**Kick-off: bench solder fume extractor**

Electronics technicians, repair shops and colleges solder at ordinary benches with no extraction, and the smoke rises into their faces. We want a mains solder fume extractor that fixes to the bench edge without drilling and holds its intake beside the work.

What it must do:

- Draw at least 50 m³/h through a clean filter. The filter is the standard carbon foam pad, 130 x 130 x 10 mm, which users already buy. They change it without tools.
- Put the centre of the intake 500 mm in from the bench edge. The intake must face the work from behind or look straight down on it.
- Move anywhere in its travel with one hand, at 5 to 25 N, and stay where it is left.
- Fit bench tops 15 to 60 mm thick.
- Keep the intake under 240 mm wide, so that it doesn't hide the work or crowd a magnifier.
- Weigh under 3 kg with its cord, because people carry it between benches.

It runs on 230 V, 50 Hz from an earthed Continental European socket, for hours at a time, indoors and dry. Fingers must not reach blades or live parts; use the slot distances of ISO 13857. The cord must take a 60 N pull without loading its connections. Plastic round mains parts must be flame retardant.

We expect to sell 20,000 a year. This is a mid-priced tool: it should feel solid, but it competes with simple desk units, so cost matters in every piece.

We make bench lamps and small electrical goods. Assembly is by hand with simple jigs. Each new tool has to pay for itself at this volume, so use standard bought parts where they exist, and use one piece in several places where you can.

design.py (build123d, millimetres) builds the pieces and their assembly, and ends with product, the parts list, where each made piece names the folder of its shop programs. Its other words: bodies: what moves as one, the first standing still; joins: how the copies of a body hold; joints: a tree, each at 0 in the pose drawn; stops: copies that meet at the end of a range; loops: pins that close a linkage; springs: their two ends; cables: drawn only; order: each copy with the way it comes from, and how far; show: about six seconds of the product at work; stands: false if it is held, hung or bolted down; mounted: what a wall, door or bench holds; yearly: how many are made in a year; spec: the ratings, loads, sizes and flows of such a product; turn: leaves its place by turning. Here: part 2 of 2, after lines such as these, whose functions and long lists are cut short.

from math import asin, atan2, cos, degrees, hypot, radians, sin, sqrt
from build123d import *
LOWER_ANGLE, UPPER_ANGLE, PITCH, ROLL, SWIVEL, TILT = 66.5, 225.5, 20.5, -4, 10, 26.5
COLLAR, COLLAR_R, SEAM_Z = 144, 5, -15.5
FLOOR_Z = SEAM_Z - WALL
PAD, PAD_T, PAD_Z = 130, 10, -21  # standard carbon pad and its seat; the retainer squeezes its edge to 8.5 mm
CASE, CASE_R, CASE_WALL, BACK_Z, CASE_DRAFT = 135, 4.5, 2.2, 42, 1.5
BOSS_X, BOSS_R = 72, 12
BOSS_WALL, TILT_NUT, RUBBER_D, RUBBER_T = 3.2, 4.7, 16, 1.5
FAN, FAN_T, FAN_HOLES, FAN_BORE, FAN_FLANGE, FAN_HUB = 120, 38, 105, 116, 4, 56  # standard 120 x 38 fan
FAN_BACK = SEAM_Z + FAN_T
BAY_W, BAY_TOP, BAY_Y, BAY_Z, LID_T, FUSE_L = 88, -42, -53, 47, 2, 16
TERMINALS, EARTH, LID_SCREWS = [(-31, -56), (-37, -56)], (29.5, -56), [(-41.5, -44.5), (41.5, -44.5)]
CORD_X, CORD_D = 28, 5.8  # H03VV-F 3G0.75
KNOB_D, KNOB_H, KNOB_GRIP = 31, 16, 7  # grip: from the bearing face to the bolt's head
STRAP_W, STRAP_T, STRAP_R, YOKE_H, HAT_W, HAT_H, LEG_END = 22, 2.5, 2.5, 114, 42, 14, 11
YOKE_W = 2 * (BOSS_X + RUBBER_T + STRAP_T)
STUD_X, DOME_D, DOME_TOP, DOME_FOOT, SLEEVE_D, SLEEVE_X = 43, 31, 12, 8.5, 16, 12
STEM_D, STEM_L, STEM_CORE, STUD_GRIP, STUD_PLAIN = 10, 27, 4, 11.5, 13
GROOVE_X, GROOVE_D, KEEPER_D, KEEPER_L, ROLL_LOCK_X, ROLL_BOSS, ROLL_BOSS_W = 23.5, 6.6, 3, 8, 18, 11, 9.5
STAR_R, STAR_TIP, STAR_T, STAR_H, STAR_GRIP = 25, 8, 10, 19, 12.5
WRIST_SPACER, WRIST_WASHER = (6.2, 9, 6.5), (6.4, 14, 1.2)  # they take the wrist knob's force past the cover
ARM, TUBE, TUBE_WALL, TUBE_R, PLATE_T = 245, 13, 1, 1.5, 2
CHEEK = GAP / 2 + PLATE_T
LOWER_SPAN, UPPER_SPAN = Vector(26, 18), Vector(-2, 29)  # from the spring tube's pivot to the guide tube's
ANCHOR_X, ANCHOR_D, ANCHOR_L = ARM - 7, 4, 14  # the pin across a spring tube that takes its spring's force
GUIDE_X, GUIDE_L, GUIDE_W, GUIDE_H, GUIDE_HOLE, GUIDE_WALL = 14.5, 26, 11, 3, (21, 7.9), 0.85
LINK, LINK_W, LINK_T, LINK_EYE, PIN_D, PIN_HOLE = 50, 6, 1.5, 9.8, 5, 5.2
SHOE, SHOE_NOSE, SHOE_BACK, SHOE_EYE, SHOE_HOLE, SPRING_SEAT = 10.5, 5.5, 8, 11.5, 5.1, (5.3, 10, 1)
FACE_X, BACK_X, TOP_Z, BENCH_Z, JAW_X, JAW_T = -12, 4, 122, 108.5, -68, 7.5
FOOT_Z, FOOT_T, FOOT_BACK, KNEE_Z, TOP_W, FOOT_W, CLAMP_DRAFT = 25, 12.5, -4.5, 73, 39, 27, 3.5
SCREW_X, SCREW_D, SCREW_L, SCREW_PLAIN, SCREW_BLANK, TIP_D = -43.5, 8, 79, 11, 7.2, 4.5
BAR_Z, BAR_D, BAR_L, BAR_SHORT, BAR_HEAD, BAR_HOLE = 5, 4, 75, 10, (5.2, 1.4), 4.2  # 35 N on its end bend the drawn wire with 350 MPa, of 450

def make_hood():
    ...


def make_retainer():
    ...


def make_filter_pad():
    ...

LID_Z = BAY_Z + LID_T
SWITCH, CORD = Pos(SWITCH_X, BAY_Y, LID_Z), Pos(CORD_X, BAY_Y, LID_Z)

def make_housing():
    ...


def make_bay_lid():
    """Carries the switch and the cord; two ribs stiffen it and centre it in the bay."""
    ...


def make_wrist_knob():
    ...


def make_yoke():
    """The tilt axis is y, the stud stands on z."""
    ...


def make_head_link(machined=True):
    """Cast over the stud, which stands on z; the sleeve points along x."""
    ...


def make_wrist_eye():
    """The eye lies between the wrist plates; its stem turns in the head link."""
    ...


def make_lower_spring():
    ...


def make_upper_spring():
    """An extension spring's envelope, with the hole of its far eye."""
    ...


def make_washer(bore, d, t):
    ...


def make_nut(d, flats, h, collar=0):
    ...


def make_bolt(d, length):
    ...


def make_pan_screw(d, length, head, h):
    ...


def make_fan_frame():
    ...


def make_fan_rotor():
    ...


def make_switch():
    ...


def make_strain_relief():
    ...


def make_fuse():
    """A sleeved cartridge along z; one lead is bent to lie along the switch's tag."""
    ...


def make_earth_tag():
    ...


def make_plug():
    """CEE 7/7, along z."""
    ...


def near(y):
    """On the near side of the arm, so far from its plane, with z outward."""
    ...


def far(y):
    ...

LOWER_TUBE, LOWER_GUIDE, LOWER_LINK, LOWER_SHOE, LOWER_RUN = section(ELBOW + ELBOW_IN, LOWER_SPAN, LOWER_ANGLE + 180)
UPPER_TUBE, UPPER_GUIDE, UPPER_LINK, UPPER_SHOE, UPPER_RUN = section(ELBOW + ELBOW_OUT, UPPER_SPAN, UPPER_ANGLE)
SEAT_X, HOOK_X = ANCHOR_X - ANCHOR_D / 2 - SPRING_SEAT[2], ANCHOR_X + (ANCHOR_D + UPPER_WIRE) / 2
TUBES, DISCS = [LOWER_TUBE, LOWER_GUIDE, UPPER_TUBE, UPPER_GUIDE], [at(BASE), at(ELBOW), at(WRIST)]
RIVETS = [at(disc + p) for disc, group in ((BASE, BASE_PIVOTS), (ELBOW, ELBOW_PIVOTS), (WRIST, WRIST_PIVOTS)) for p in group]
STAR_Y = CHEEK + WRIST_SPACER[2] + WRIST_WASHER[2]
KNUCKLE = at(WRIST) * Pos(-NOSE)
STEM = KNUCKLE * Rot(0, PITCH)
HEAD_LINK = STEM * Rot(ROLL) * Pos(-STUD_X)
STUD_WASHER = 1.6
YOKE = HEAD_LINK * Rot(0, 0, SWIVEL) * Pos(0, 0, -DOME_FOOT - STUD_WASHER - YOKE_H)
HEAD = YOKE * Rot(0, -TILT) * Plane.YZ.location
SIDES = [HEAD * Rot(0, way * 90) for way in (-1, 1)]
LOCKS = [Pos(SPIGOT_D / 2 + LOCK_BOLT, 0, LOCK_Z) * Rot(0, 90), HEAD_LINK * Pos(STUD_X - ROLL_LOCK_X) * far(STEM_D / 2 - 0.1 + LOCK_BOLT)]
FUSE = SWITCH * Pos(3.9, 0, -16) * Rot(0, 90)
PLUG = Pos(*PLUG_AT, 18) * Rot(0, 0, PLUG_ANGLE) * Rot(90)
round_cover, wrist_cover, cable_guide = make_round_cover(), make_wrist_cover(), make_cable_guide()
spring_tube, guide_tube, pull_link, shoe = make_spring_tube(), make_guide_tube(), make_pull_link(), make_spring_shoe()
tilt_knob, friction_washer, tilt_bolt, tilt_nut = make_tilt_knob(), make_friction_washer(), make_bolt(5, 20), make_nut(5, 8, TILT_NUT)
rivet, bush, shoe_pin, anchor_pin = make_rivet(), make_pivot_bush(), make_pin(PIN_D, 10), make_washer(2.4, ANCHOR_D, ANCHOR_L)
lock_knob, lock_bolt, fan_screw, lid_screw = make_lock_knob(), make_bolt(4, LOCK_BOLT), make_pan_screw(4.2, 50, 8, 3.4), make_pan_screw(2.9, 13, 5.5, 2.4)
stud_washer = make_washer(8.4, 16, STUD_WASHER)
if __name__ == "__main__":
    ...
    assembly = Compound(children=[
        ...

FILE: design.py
        *[tube * Pos(x) * side(TUBE / 2) * bush for tube in TUBES for side in (near, far) for x in (0, ARM)],  # Pivot bush
        *[place * spring_tube for place in (LOWER_TUBE, UPPER_TUBE)],  # Spring tube
        *[place * guide_tube for place in (LOWER_GUIDE, UPPER_GUIDE)],  # Guide tube
        *[place * Pos(x, 0, -TUBE / 2) * Rot(180) * cable_guide for place in (LOWER_GUIDE, UPPER_GUIDE) for x in (GUIDE_X, ARM - GUIDE_X)],  # Cable guide

        *[place * near(-LINK_T / 2) * pull_link for place in (LOWER_LINK, UPPER_LINK)],  # Pull link
        *[place * shoe for place in (LOWER_SHOE, UPPER_SHOE)],  # Spring shoe
        *[place * near(-5) * shoe_pin for place in (LOWER_SHOE, UPPER_SHOE)],  # Shoe pin
        *[place * Pos(ANCHOR_X, 0, -TUBE / 2) * anchor_pin for place in (LOWER_TUBE, UPPER_TUBE)],  # Anchor pin
        LOWER_TUBE * Pos(SEAT_X) * Rot(0, 90) * make_washer(*SPRING_SEAT),  # Spring seat
        LOWER_SHOE * Pos(SHOE_BACK) * Rot(0, 90) * make_lower_spring(),  # Lower spring
        UPPER_SHOE * Pos(SHOE_EYE) * Rot(0, 90) * make_upper_spring(),  # Upper spring
        KNUCKLE * near(CHEEK) * make_washer(*WRIST_SPACER),  # Wrist spacer
        KNUCKLE * near(CHEEK + WRIST_SPACER[2]) * make_washer(*WRIST_WASHER),  # Wrist washer
        KNUCKLE * near(STAR_Y) * make_wrist_knob(),  # Wrist knob
        KNUCKLE * near(STAR_Y + STAR_GRIP) * make_bolt(6, 45),  # Wrist bolt
        KNUCKLE * far(CHEEK) * make_nut(6, 10, 5.2),  # Wrist nut
        STEM * near(0) * make_wrist_eye(),  # Wrist eye
        HEAD_LINK * make_head_link(),  # Head link
        HEAD_LINK * Pos(STUD_X - GROOVE_X) * far(GROOVE_D / 2 + 0.1) * make_washer(1.8, KEEPER_D, KEEPER_L),  # Keeper pin
        HEAD_LINK * Pos(0, 0, STUD_GRIP - DOME_FOOT) * make_bolt(8, 30),  # Stud
        YOKE * Pos(0, 0, YOKE_H) * stud_washer,  # Swivel washer
        YOKE * Pos(0, 0, YOKE_H - STRAP_T - STUD_WASHER) * stud_washer,  # Stud washer
        YOKE * Pos(0, 0, YOKE_H - STRAP_T - STUD_WASHER) * Rot(180) * make_nut(8, 13, 6.8, 2.4),  # Stud nut
        YOKE * make_yoke(),  # Yoke
        *[side * Pos(0, 0, YOKE_W / 2) * tilt_knob for side in SIDES],  # Tilt knob
        *[side * Pos(0, 0, YOKE_W / 2 + KNOB_GRIP) * tilt_bolt for side in SIDES],  # Tilt bolt
        *[side * Pos(0, 0, BOSS_X) * friction_washer for side in SIDES],  # Friction washer
        *[side * Pos(0, 0, BOSS_X - BOSS_WALL - TILT_NUT) * tilt_nut for side in SIDES],  # Tilt nut
        HEAD * make_housing(),  # Housing
        HEAD * make_hood(),  # Hood
        HEAD * make_retainer(),  # Retainer
        HEAD * Pos(0, 0, PAD_Z - PAD_T) * make_filter_pad(),  # Filter pad
        HEAD * Pos(0, 0, SEAM_Z) * make_fan_frame(),  # Fan frame
        HEAD * Pos(0, 0, SEAM_Z) * make_fan_rotor(),  # Fan rotor
        *[HEAD * place * Pos(0, 0, FLOOR_Z) * Rot(180) * fan_screw for place in GridLocations(FAN_HOLES, FAN_HOLES, 2, 2)],  # Fan screw
        HEAD * make_bay_lid(),  # Bay lid
        *[HEAD * Pos(*place, LID_Z) * lid_screw for place in LID_SCREWS],  # Lid screw
        HEAD * SWITCH * make_switch(),  # Switch
        HEAD * FUSE * make_fuse(),  # Fuse
        HEAD * CORD * make_strain_relief(),  # Strain relief
        HEAD * Pos(*EARTH, FAN_BACK) * make_washer(4.3, 8, 0.8),  # Earth washer
        HEAD * Pos(*EARTH, FAN_BACK + 0.8) * make_earth_tag(),  # Earth tag
        HEAD * Pos(*EARTH, FAN_BACK + 1.6) * make_pan_screw(4, 6, 8, 3.1),  # Earth screw
        PLUG * make_plug(),  # Plug
    ])


def spot(place, x=0, y=0, z=0):
    return list((place * Pos(x, y, z)).position)


def way(place, *direction):
    return list((place * Pos(*direction)).position - place.position)


def copies(piece, *numbers):
    return [f"{piece}-{n}" for n in numbers]


def ones(*pieces):
    return [f"{piece}-1" for piece in pieces]


def thread(male, d, pitch, start, end):
    return {"male": male, "d": d, "pitch": pitch, "from": start, "to": end}


def made(material, finish, *names, **more):
    return {name: {"folder": name.lower().replace(" ", "_"), "material": material, "finish": finish, **more} for name in names}


def hinge(name, on, moves, place, axis=(0, -1, 0), **more):
    return {"name": name, "type": "hinge", "on": on, "moves": moves, "at": spot(place), "axis": way(place, *axis), **more}


def knob(name, on, place, pitch, length):
    """A knob that is tight as drawn, and screws right out."""
    return {**hinge(name, on, name, place, UP), "type": "screw", "pitch": pitch, "range": [0, 360 * length / pitch], "comes_out": True}


def swing(span, angle):
    """A section swings until its two tubes meet."""
    start, spare = degrees(atan2(span.Y, span.X)) - angle, degrees(asin(TUBE / span.length))
    return [start + spare, start + 180 - spare]


def put(names, place, direction, travel):
    return {"put": names.split(", ") if isinstance(names, str) else names, "from": way(place, *direction), "travel": travel}


def bushes(tube):
    return copies("Pivot bush", *range(4 * tube + 1, 4 * tube + 5))


def tubes(n, name, shoe, *seat):
    """A section's tubes are filled aside and laid on the far elbow plate. The spring is put on its shoe outside the tube, and pinned while it is slack."""
    tube, guide = TUBES[2 * n - 2 : 2 * n]

    def bushed(k):
        return [put(bushes(k)[:2], TUBES[k], NEAR, 5), put(bushes(k)[2:], TUBES[k], FAR, 5)]

    return [
        {"group": f"{name} shoe", "steps": [{"put": [f"Spring shoe-{n}"]}, put(f"Pull link-{n}", shoe, (-1, 0, 0), 20), put(f"Shoe pin-{n}", shoe, NEAR, 12), put(f"{name.title()} spring-1", shoe, (1, 0, 0), 12)]},
        {"group": f"{name} tube", "steps": [{"put": [f"Spring tube-{n}"]}, put(f"@{name} shoe", tube, (-1, 0, 0), 255), *seat, put(f"Anchor pin-{n}", tube, UP, 16), *bushed(2 * n - 2)]},
        {"group": f"{name} guide", "steps": [{"put": [f"Guide tube-{n}"]}, put(copies("Cable guide", 2 * n - 1, 2 * n), guide, DOWN, 10), *bushed(2 * n - 1)]},
        put(f"@{name} tube", ROOM, NEAR, 20),
        put(f"@{name} guide", guide, (1, 0, 0), 80),
    ]


def disc(n, *rivets):
    """The brake screw of a disc with what lies on it, and the disc's rivets."""
    return [f"{piece}-{n}" for piece in ("Joint screw", "Disc spring", "Joint nut")] + copies("Seat washer", 2 * n - 1, 2 * n) + copies("Rivet", *rivets)


def core(finish, *points):
    """A 0.75 mm2 lead in the wiring bay, through places and directions; on switch, fuse and fan it is soldered and sleeved."""
    return {"d": 2, "finish": finish, "through": [["head", spot(HEAD, *p), way(HEAD, *d)] for p, d in points]}


def on(body, place, point, direction):
    return [body, spot(place, *point), way(place, *direction)]


def through(body, guide, start, end):
    """The cord goes into a guide tube at one grommet, runs clear of the link and comes out at the other."""
    s, z = (1 if end > start else -1), -1.2
    return [on(body, guide, (start, 0, -TUBE / 2 - 0.5), (s, 0, 1)), on(body, guide, (start + 14 * s, 0, z), (s, 0, 0)),
            on(body, guide, (end - 14 * s, 0, z), (s, 0, 0)), on(body, guide, (end, 0, -TUBE / 2 - 0.5), (s, 0, -1))]


ROOM, NEAR, FAR, UP, DOWN = Pos(), (0, -1, 0), (0, 1, 0), (0, 0, 1), (0, 0, -1)
SWITCH_TAG, FUSE_END, FAN_TAGS = spot(SWITCH, -3.9, 0, -15), spot(FUSE, 0, 0, FUSE_L), [(x, y, FAN_BACK + 9) for x, y in TERMINALS]
CORD_END, LOOP_Z = BAY_Z - 5, FAN_BACK + 5
FOLDED = 10  # the upper arm comes down on the end of the lower; it goes further when the lower leans forward
SCREW_TURNS = [360 / 1.25 * mm for mm in (FOOT_Z + FOOT_T - SCREW_L, FOOT_Z - SCREW_PLAIN)]  # from the pad on the jaw to the thread's run-out, which jams but is drawn plain

product = {
    "name": "Solder fume extractor",
    "yearly": 20000,
    "pieces": {
        **made("ABS V0", "black plastic", "Hood", "Housing", "Bay lid"),
        **made("ABS", "black plastic", "Retainer", "Round cover", "Wrist cover", "Tilt knob", "Wrist knob", "Lock knob", "Roll knob"),
        **made("PA6-GF30", "black plastic", "Spring shoe", "Pivot bush"),
        **made("TPE", "black plastic", "Cable guide"),
        **made("foam", "black foam", "Filter pad"),  # open pores, loaded with activated carbon
        **made("rubber NBR", "black rubber", "Friction washer"),
        **made("steel DC01", "black paint", "Yoke", "Pull link", "Spring tube", "Guide tube"),
        **made("structural steel S355", "black paint", "Base plate", "Elbow plate", "Wrist plate"),
        **made("cold-heading steel C10C", "black paint", "Spigot"),  # in the socket it is phosphated only, and greased
        **made("zinc", "black paint", "Wrist eye"),
        **made("aluminium A380", "black paint", "Head link", threads=[thread(False, 4, 0.7, (STUD_X - ROLL_LOCK_X, STEM_D / 2, 0), (STUD_X - ROLL_LOCK_X, ROLL_BOSS, 0))]),
        **made("aluminium A380", "black paint", "Clamp body", threads=[thread(False, 8, 1.25, (SCREW_X, 0, FOOT_Z), (SCREW_X, 0, FOOT_Z + FOOT_T))]),
        **made("steel C45", "nickel", "Cross bar", set=True),
        **made("cold-heading steel C10C", "nickel", "Clamp screw", set=True, threads=[thread(True, 8, 1.25, (0, 0, SCREW_PLAIN), (0, 0, SCREW_L))]),
        **made("steel DC01", "nickel", "Clamp pad"),
        **made("spring steel", "steel", "Lower spring", "Upper spring"),
        **{name: {"bought": size} for name, size in {
            "Lock bolt": "ISO4017 M4x14", "Joint screw": "ISO7045 M5x35", "Joint nut": "ISO7040 M5", "Spring seat": "ISO7089 M5",
            "Rivet": "RIVET 4x19",  # semi-tubular, clinched with 0.2 of end play so that only the middle screws squeeze
            "Shoe pin": "ISO2338 5x10", "Wrist bolt": "ISO4017 M6x45", "Wrist nut": "ISO4032 M6",
            "Swivel washer": "NYLON M8", "Stud washer": "ISO7089 M8", "Stud nut": "ISO7040 M8", "Tilt bolt": "ISO4017 M5x20", "Tilt nut": "ISO4032 M5",
            "Fan screw": "TAPPING 4.2x50", "Lid screw": "TAPPING 2.9x13", "Switch": "SWITCH rocker", "Earth screw": "ISO7045 M4x6"}.items()},
        **{name: {"bought": size, "material": "steel", "finish": "blackened steel"} for name, size in {
            "Seat washer": "large washer ISO 7093 M5", "Wrist spacer": "round spacer 6.2 x 9 x 6.5", "Wrist washer": "washer 6.4 x 14 x 1.2"}.items()},
        **{name: {"bought": size, "material": "spring steel", "finish": "steel"} for name, size in {
            "Anchor pin": "spring pin ISO 8752 4 x 14", "Keeper pin": "spring pin ISO 8752 3 x 8"}.items()},
        "Disc spring": {"bought": "three disc springs 15 x 5.2 x 0.7 in series, free height 3.75", "material": "spring steel", "finish": "blackened steel"},
        "Stud": {"bought": "unplated hexagon head insert stud M8 x 30, plain for 13", "material": "steel", "finish": "steel", "threads": [thread(True, 8, 1.25, (0, 0, -STUD_PLAIN), (0, 0, -30))]},
        "Fuse": {"bought": "axial-lead fuse 3.6 x 10, T 315 mA 250 V, sleeved", "material": "brass", "finish": "black plastic", "grams": 1},
        "Fan frame": {"bought": "axial fan 120 x 38, 230 V 23 W, impedance protected", "material": "aluminium", "finish": "black paint", "grams": 340,
                      "threads": [thread(False, 4, 0.7, (*EARTH, FAN_T - FAN_FLANGE), (*EARTH, FAN_T))]},
        "Fan rotor": {"bought": "axial fan 120 x 38, 230 V 23 W, impedance protected", "material": "PBT", "finish": "black plastic", "grams": 160},
        "Strain relief": {"bought": "snap-in strain relief bushing for 5.8 mm cord", "material": "PA6", "finish": "black plastic"},
        "Earth tag": {"bought": "crimp ring terminal M4", "material": "brass", "finish": "tin"},
        "Earth washer": {"bought": "toothed lock washer DIN 6797 M4", "material": "steel", "finish": "zinc steel"},
        "Plug": {"bought": "moulded mains plug CEE 7/7, 16 A 250 V", "material": "PVC", "finish": "black plastic", "grams": 50},
    },

    "bodies": {
        "clamp": ones("Clamp body", "Plug"),  # the plug only hangs on the cord
        "screw": ones("Clamp screw"),
        "pad": ones("Clamp pad"),
        "bar": ones("Cross bar"),
        "lock knob": ones("Lock knob", "Lock bolt"),
        "base": ones("Spigot") + copies("Base plate", 1, 2) + copies("Round cover", 1, 2) + disc(1, 1, 2),
        "elbow": copies("Elbow plate", 1, 2) + copies("Round cover", 3, 4) + disc(2, 3, 4, 5, 6),
        "wrist": ones("Wrist nut", "Wrist spacer", "Wrist washer") + copies("Wrist plate", 1, 2) + copies("Wrist cover", 1, 2) + disc(3, 7, 8),
        "lower tube": ones("Spring tube", "Lower spring", "Spring seat", "Anchor pin") + bushes(0),
        "upper tube": ["Spring tube-2", "Upper spring-1", "Anchor pin-2"] + bushes(2),
        **{f"{name} {part}": names for n, name in ((1, "lower"), (2, "upper")) for part, names in {
            "guide": [f"Guide tube-{n}"] + copies("Cable guide", 2 * n - 1, 2 * n) + bushes(2 * n - 1), "link": [f"Pull link-{n}"], "shoe": [f"Spring shoe-{n}", f"Shoe pin-{n}"]}.items()},
        "wrist knob": ones("Wrist knob", "Wrist bolt"),
        "eye": ones("Wrist eye"),
        "head link": ones("Head link", "Keeper pin", "Stud", "Swivel washer", "Stud washer", "Stud nut"),
        "roll knob": ["Roll knob-1", "Lock bolt-2"],
        "yoke": ones("Yoke"),
        "near knob": ones("Tilt knob", "Tilt bolt"),
        "far knob": ["Tilt knob-2", "Tilt bolt-2"],
        "head": ones("Housing", "Hood", "Retainer", "Filter pad", "Fan frame", "Bay lid", "Switch", "Fuse", "Strain relief", "Earth tag", "Earth washer", "Earth screw")
        + copies("Fan screw", 1, 2, 3, 4) + copies("Lid screw", 1, 2) + copies("Tilt nut", 1, 2) + copies("Friction washer", 1, 2),
        "rotor": ones("Fan rotor"),
    },
    "joins": [
        *[[plate, "Spigot-1", "weld"] for plate in copies("Base plate", 1, 2)],  # TIG, in the flare between plate and spigot
        *[[f"{name} knob-{n}", f"{name} bolt-{n}", "overmould"] for name, n in (("Lock", 1), ("Wrist", 1), ("Tilt", 1), ("Tilt", 2))],
        ["Roll knob-1", "Lock bolt-2", "overmould"],
        *[[f"Cable guide-{n}", f"Guide tube-{(n + 1) // 2}", "snap"] for n in (1, 2, 3, 4)],
        *[[name, "Bay lid-1", "snap"] for name in ones("Switch", "Strain relief")],
        *[[f"Anchor pin-{n}", f"Spring tube-{n}", "press"] for n in (1, 2)],
        ["Keeper pin-1", "Head link-1", "press"],
        ["Fuse-1", "Switch-1", "solder"],  # by its lead, on the switch's tag
        ["Retainer-1", "Hood-1", "snap"],
        ["Head link-1", "Stud-1", "overmould"],  # cast round the stud
    ],
    "joints": [
        {**hinge("clamp screw", "clamp", "screw", Pos(SCREW_X), UP), "type": "screw", "pitch": 1.25, "range": SCREW_TURNS},
        hinge("pad", "screw", "pad", Pos(SCREW_X, 0, SCREW_L), UP),
        {**hinge("bar", "screw", "bar", Pos(SCREW_X, 0, BAR_Z), (1, 0, 0)), "type": "slide", "range": [SCREW_BLANK / 2 + BAR_HEAD[1] - BAR_SHORT, BAR_L - BAR_SHORT - BAR_HEAD[1] - SCREW_BLANK / 2]},  # it also rolls in its hole
        knob("lock knob", "clamp", LOCKS[0], 0.7, 6.6),
        hinge("turn", "clamp", "base", Pos(0, 0, TOP_Z), UP, holds_by=["Lock bolt-1", "Spigot-1"], after={"lock knob": 180}),  # with the knob slack the arm also lifts out
        hinge("lower arm", "base", "lower tube", RIVETS[0], range=swing(LOWER_SPAN, LOWER_ANGLE), holds_by=["Pivot bush-4", "Base plate-1"]),
        hinge("lower guide", "base", "lower guide", RIVETS[1]),
        hinge("elbow", "lower tube", "elbow", RIVETS[2]),
        hinge("lower link", "elbow", "lower link", RIVETS[3]),
        {**hinge("lower shoe", "lower tube", "lower shoe", LOWER_SHOE, (1, 0, 0)), "type": "slide"},
        hinge("upper arm", "elbow", "upper tube", RIVETS[4], range=[swing(UPPER_SPAN, UPPER_ANGLE)[0], FOLDED], holds_by=["Pivot bush-9", "Elbow plate-1"]),
        hinge("upper guide", "elbow", "upper guide", RIVETS[5]),
        hinge("wrist", "upper tube", "wrist", RIVETS[6]),
        hinge("upper link", "elbow", "upper link", RIVETS[5]),
        {**hinge("upper shoe", "upper tube", "upper shoe", UPPER_SHOE, (1, 0, 0)), "type": "slide"},
        knob("wrist knob", "wrist", KNUCKLE * near(0), 1, 5.8),
        # Pitch, swivel and tilt end where the pieces meet with the other two as drawn
        hinge("pitch", "wrist", "eye", STEM, FAR, range=[-65, 66], holds_by=["Wrist plate-1", "Wrist eye-1"], after={"wrist knob": 180}),
        knob("roll knob", "head link", LOCKS[1], 0.7, ROLL_BOSS - STEM_D / 2 + 0.1),
        hinge("roll", "eye", "head link", STEM, (1, 0, 0), range=[-90 - ROLL, 90 - ROLL], holds_by=["Lock bolt-2", "Wrist eye-1"], after={"roll knob": 180}),
        hinge("swivel", "head link", "yoke", HEAD_LINK, UP, range=[-114, 34], holds_by=["Swivel washer-1", "Yoke-1"]),
        hinge("tilt", "yoke", "head", YOKE, range=[-42, 157], holds_by=["Friction washer-1", "Yoke-1"], after={"near knob": 180, "far knob": 180}),
        knob("near knob", "head", SIDES[0], 0.8, 5.8),
        knob("far knob", "head", SIDES[1], 0.8, 5.8),
        hinge("fan", "head", "rotor", HEAD, UP),
    ],
    "stops": [*[{"joint": "lower arm", "at": end, "between": ones("Spring tube", "Guide tube")} for end in swing(LOWER_SPAN, LOWER_ANGLE)],
              {"joint": "upper arm", "at": swing(UPPER_SPAN, UPPER_ANGLE)[0], "between": ["Spring tube-2", "Guide tube-2"]},
              {"joint": "upper arm", "at": FOLDED, "between": copies("Spring tube", 1, 2)},
              *[{"joint": "roll", "at": end - ROLL, "between": ones("Keeper pin", "Wrist eye")} for end in (-90, 90)]],
    "loops": [{"between": pair, "at": spot(place), "axis": FAR} for pair, place in (
        (["lower guide", "elbow"], RIVETS[3]), (["lower link", "lower shoe"], LOWER_SHOE),
        (["upper guide", "wrist"], RIVETS[7]), (["upper link", "upper shoe"], UPPER_SHOE))],
    "springs": [{"copy": "Lower spring-1", "from": ["lower shoe", spot(LOWER_SHOE, SHOE_BACK)], "to": ["lower tube", spot(LOWER_TUBE, SEAT_X)]},
                {"copy": "Upper spring-1", "from": ["upper shoe", spot(UPPER_SHOE, SHOE_EYE)], "to": ["upper tube", spot(UPPER_TUBE, HOOK_X)]}],
    "cables": [  # live runs through fuse and switch to the fan, earth to its frame
        # The cord runs through both guide tubes, with a slack loop on the far side of each joint; its free 1.5 m is drawn short
        {"d": CORD_D, "finish": "black rubber", "through": [
            on("head", HEAD, (CORD_X, BAY_Y, CORD_END), UP), on("head", HEAD, (CORD_X, BAY_Y, LID_Z + 8), UP), on("head", HEAD, (75, -5, 130), FAR),
            on("wrist", DISCS[2], (10, 42, 8), UP), *through("upper guide", UPPER_GUIDE, ARM - GUIDE_X, GUIDE_X),
            on("elbow", DISCS[1], (-27, 9, 24), (0.4, 1, 0.2)), on("elbow", DISCS[1], (5, 28, 20), (1, 0.3, -0.2)), on("elbow", DISCS[1], (38, 22, -4), (0.3, -0.8, -1)),
            *through("lower guide", LOWER_GUIDE, GUIDE_X, ARM - GUIDE_X),
            on("base", DISCS[0], (36, 5, 16), (1, 0.7, -0.7)), on("base", DISCS[0], (54, 30, -12), (0.4, 0.4, -1)), on("clamp", PLUG, (0, 0, 58), DOWN)]},
        core("brown plastic", ((CORD_X - 1, BAY_Y + 1.2, CORD_END), DOWN), ((CORD_X - 8, BAY_Y + 5, CORD_END - 8), (-1, 0, 0)), (FUSE_END, (-1, -0.5, 0))),
        core("brown plastic", (SWITCH_TAG, (-1, 0, 0)), ((-24, BAY_Y, CORD_END - 2), (-1, 0, 0)), (FAN_TAGS[0], DOWN)),
        core("blue plastic", ((CORD_X - 1, BAY_Y - 1.2, CORD_END), DOWN), ((12, BAY_Y - 8, CORD_END - 7), (-1, 0, 0)), ((-24, BAY_Y - 8, CORD_END - 5), (-1, 0, 0.2)), (FAN_TAGS[1], DOWN)),
        # The earth core is the longest, and lies in a loop on the bay's floor: if the cord slips it parts last
        core("green plastic", ((CORD_X + 1.4, BAY_Y, CORD_END), DOWN), ((15, BAY_Y - 6, LOOP_Z), (-1, 0, 0)), ((-20, BAY_Y, LOOP_Z), FAR),
             ((0, BAY_Y + 7, LOOP_Z), (1, 0, 0)), ((EARTH[0] + 4, BAY_Y + 4, LOOP_Z + 3), (1, -0.5, 0)), ((EARTH[0] + 11, EARTH[1], FAN_BACK + 1.6), DOWN)),
    ],
    "order": [
        {"group": "head", "steps": [
            {"put": ["Housing-1"]}, put(copies("Tilt nut", 1, 2), HEAD, DOWN, 25), put(ones("Fan frame", "Fan rotor"), HEAD, DOWN, 55),
            put("Hood-1", HEAD, DOWN, 20), put(copies("Fan screw", 1, 2, 3, 4), HEAD, DOWN, 125),
            put("Filter pad-1", HEAD, DOWN, 75), put("Retainer-1", HEAD, DOWN, 70), put("Friction washer-1", SIDES[0], UP, 40), put("Friction washer-2", SIDES[1], UP, 40)]},
        {"group": "lid", "steps": [{"put": ["Bay lid-1"]}, put("Switch-1", HEAD, UP, 20), put("Strain relief-1", HEAD, UP, 15), put("Fuse-1", HEAD, DOWN, 15)]},
        *[{"group": f"{name} knob {n}", "steps": [{"put": [f"{name} bolt-{n}"]}, put(f"{name} knob-{n}", place, UP, 20)]}
          for name, n, place in (("Lock", 1, LOCKS[0]), ("Wrist", 1, near(0)), ("Tilt", 1, SIDES[0]), ("Tilt", 2, SIDES[1]))],
        {"group": "Roll knob 1", "steps": [{"put": ["Lock bolt-2"]}, put("Roll knob-1", LOCKS[1], UP, 20)]},
        {"group": "yoke", "steps": [
            {"put": ["Stud-1"]}, put("Head link-1", YOKE, UP, 20), put("Swivel washer-1", YOKE, DOWN, 20), put("Yoke-1", YOKE, DOWN, 20), put("Stud washer-1", YOKE, DOWN, 20),
            put("Stud nut-1", YOKE, DOWN, 20), put("Wrist eye-1", STEM, (1, 0, 0), 25), put("Keeper pin-1", HEAD_LINK, FAR, 12), put("@Roll knob 1", LOCKS[1], UP, 15)]},
        {"group": "base", "steps": [{"put": ["Spigot-1"]}, put("Base plate-1", ROOM, NEAR, 20), put("Base plate-2", ROOM, FAR, 20)]},
        {"group": "arm", "steps": [
            # Pilot pins in the riveting jig line up plates, bushes and links; each section is then at the stop where its spring is weakest
            {"put": ["Elbow plate-2"]}, *tubes(1, "lower", LOWER_SHOE, put("Spring seat-1", LOWER_TUBE, (1, 0, 0), 20)), *tubes(2, "upper", UPPER_SHOE), put("Elbow plate-1", ROOM, NEAR, 20),
            put("@base", LOWER_TUBE, (1, 0, 0), 70),  # the welded fork springs open by the paint's 0.1 mm over the bushes' chamfers
            put("Wrist plate-2", ROOM, FAR, 20), put("Wrist plate-1", ROOM, NEAR, 20), put(copies("Rivet", *range(1, 9)), ROOM, NEAR, 25),
            put("Wrist nut-1", ROOM, FAR, 15), put("Round cover-1, Round cover-3, Wrist cover-1", ROOM, NEAR, 15), put("Round cover-2, Round cover-4, Wrist cover-2", ROOM, FAR, 15),
            put(copies("Seat washer", 1, 3, 5), ROOM, NEAR, 15), put(copies("Joint screw", 1, 2, 3), ROOM, NEAR, 40), put(copies("Seat washer", 2, 4, 6), ROOM, FAR, 15),
            put(copies("Disc spring", 1, 2, 3), ROOM, FAR, 15), put(copies("Joint nut", 1, 2, 3), ROOM, FAR, 15),
            put("@yoke", STEM, (-1, 0, 0), 40), put("Wrist spacer-1", ROOM, NEAR, 15), put("Wrist washer-1", ROOM, NEAR, 15), put("@Wrist knob 1", ROOM, NEAR, 40),
            put("@head", YOKE, DOWN, 110), put("@Tilt knob 1", SIDES[0], UP, 20), put("@Tilt knob 2", SIDES[1], UP, 20),
            # The cord's bare end is threaded up the arm and through the lid, and is wired in the open bay
            *[put(name, HEAD, UP, 30) for name in ones("Earth washer", "Earth tag", "Earth screw")], put("@lid", HEAD, UP, 25), put(copies("Lid screw", 1, 2), HEAD, UP, 20)]},
        {"put": ["Clamp body-1"]}, put("Clamp screw-1", ROOM, DOWN, 65), put("Clamp pad-1", ROOM, UP, 8), put("Cross bar-1", ROOM, (1, 0, 0), 75),
        put("@arm", ROOM, UP, 60), put("@Lock knob 1", LOCKS[0], UP, 15),
        put("Plug-1", ROOM, UP, 40),  # it comes moulded on the cord
    ],
    "show": [
        {"move": {"lower arm": 35, "upper arm": -65, "turn": -20}, "seconds": 2},
        {"move": {"tilt": 35, "swivel": 20, "fan": 1080}, "seconds": 1.5},
        {"move": {"fan": 3600}, "seconds": 1.5, "steady": True},
        {"move": {"lower arm": 0, "upper arm": 0, "turn": 0, "tilt": 0, "swivel": 0, "fan": 5400}, "seconds": 1.5},
    ],
    "stands": False,
    "mounted": ["Clamp body-1"],
    "spec": {"volts": 230, "watts": 23, "grams": 2350,
             "flows": [{"of": "air", "in": spot(HEAD, 40, 0, FLOOR_Z), "out": spot(HEAD, -20, 0, BACK_Z - 6)}],
             "loads": [{"joint": "clamp screw", "newtons": 35}]},  # two fingers on the bar give 2 Nm, and 1.3 kN on the bench
}
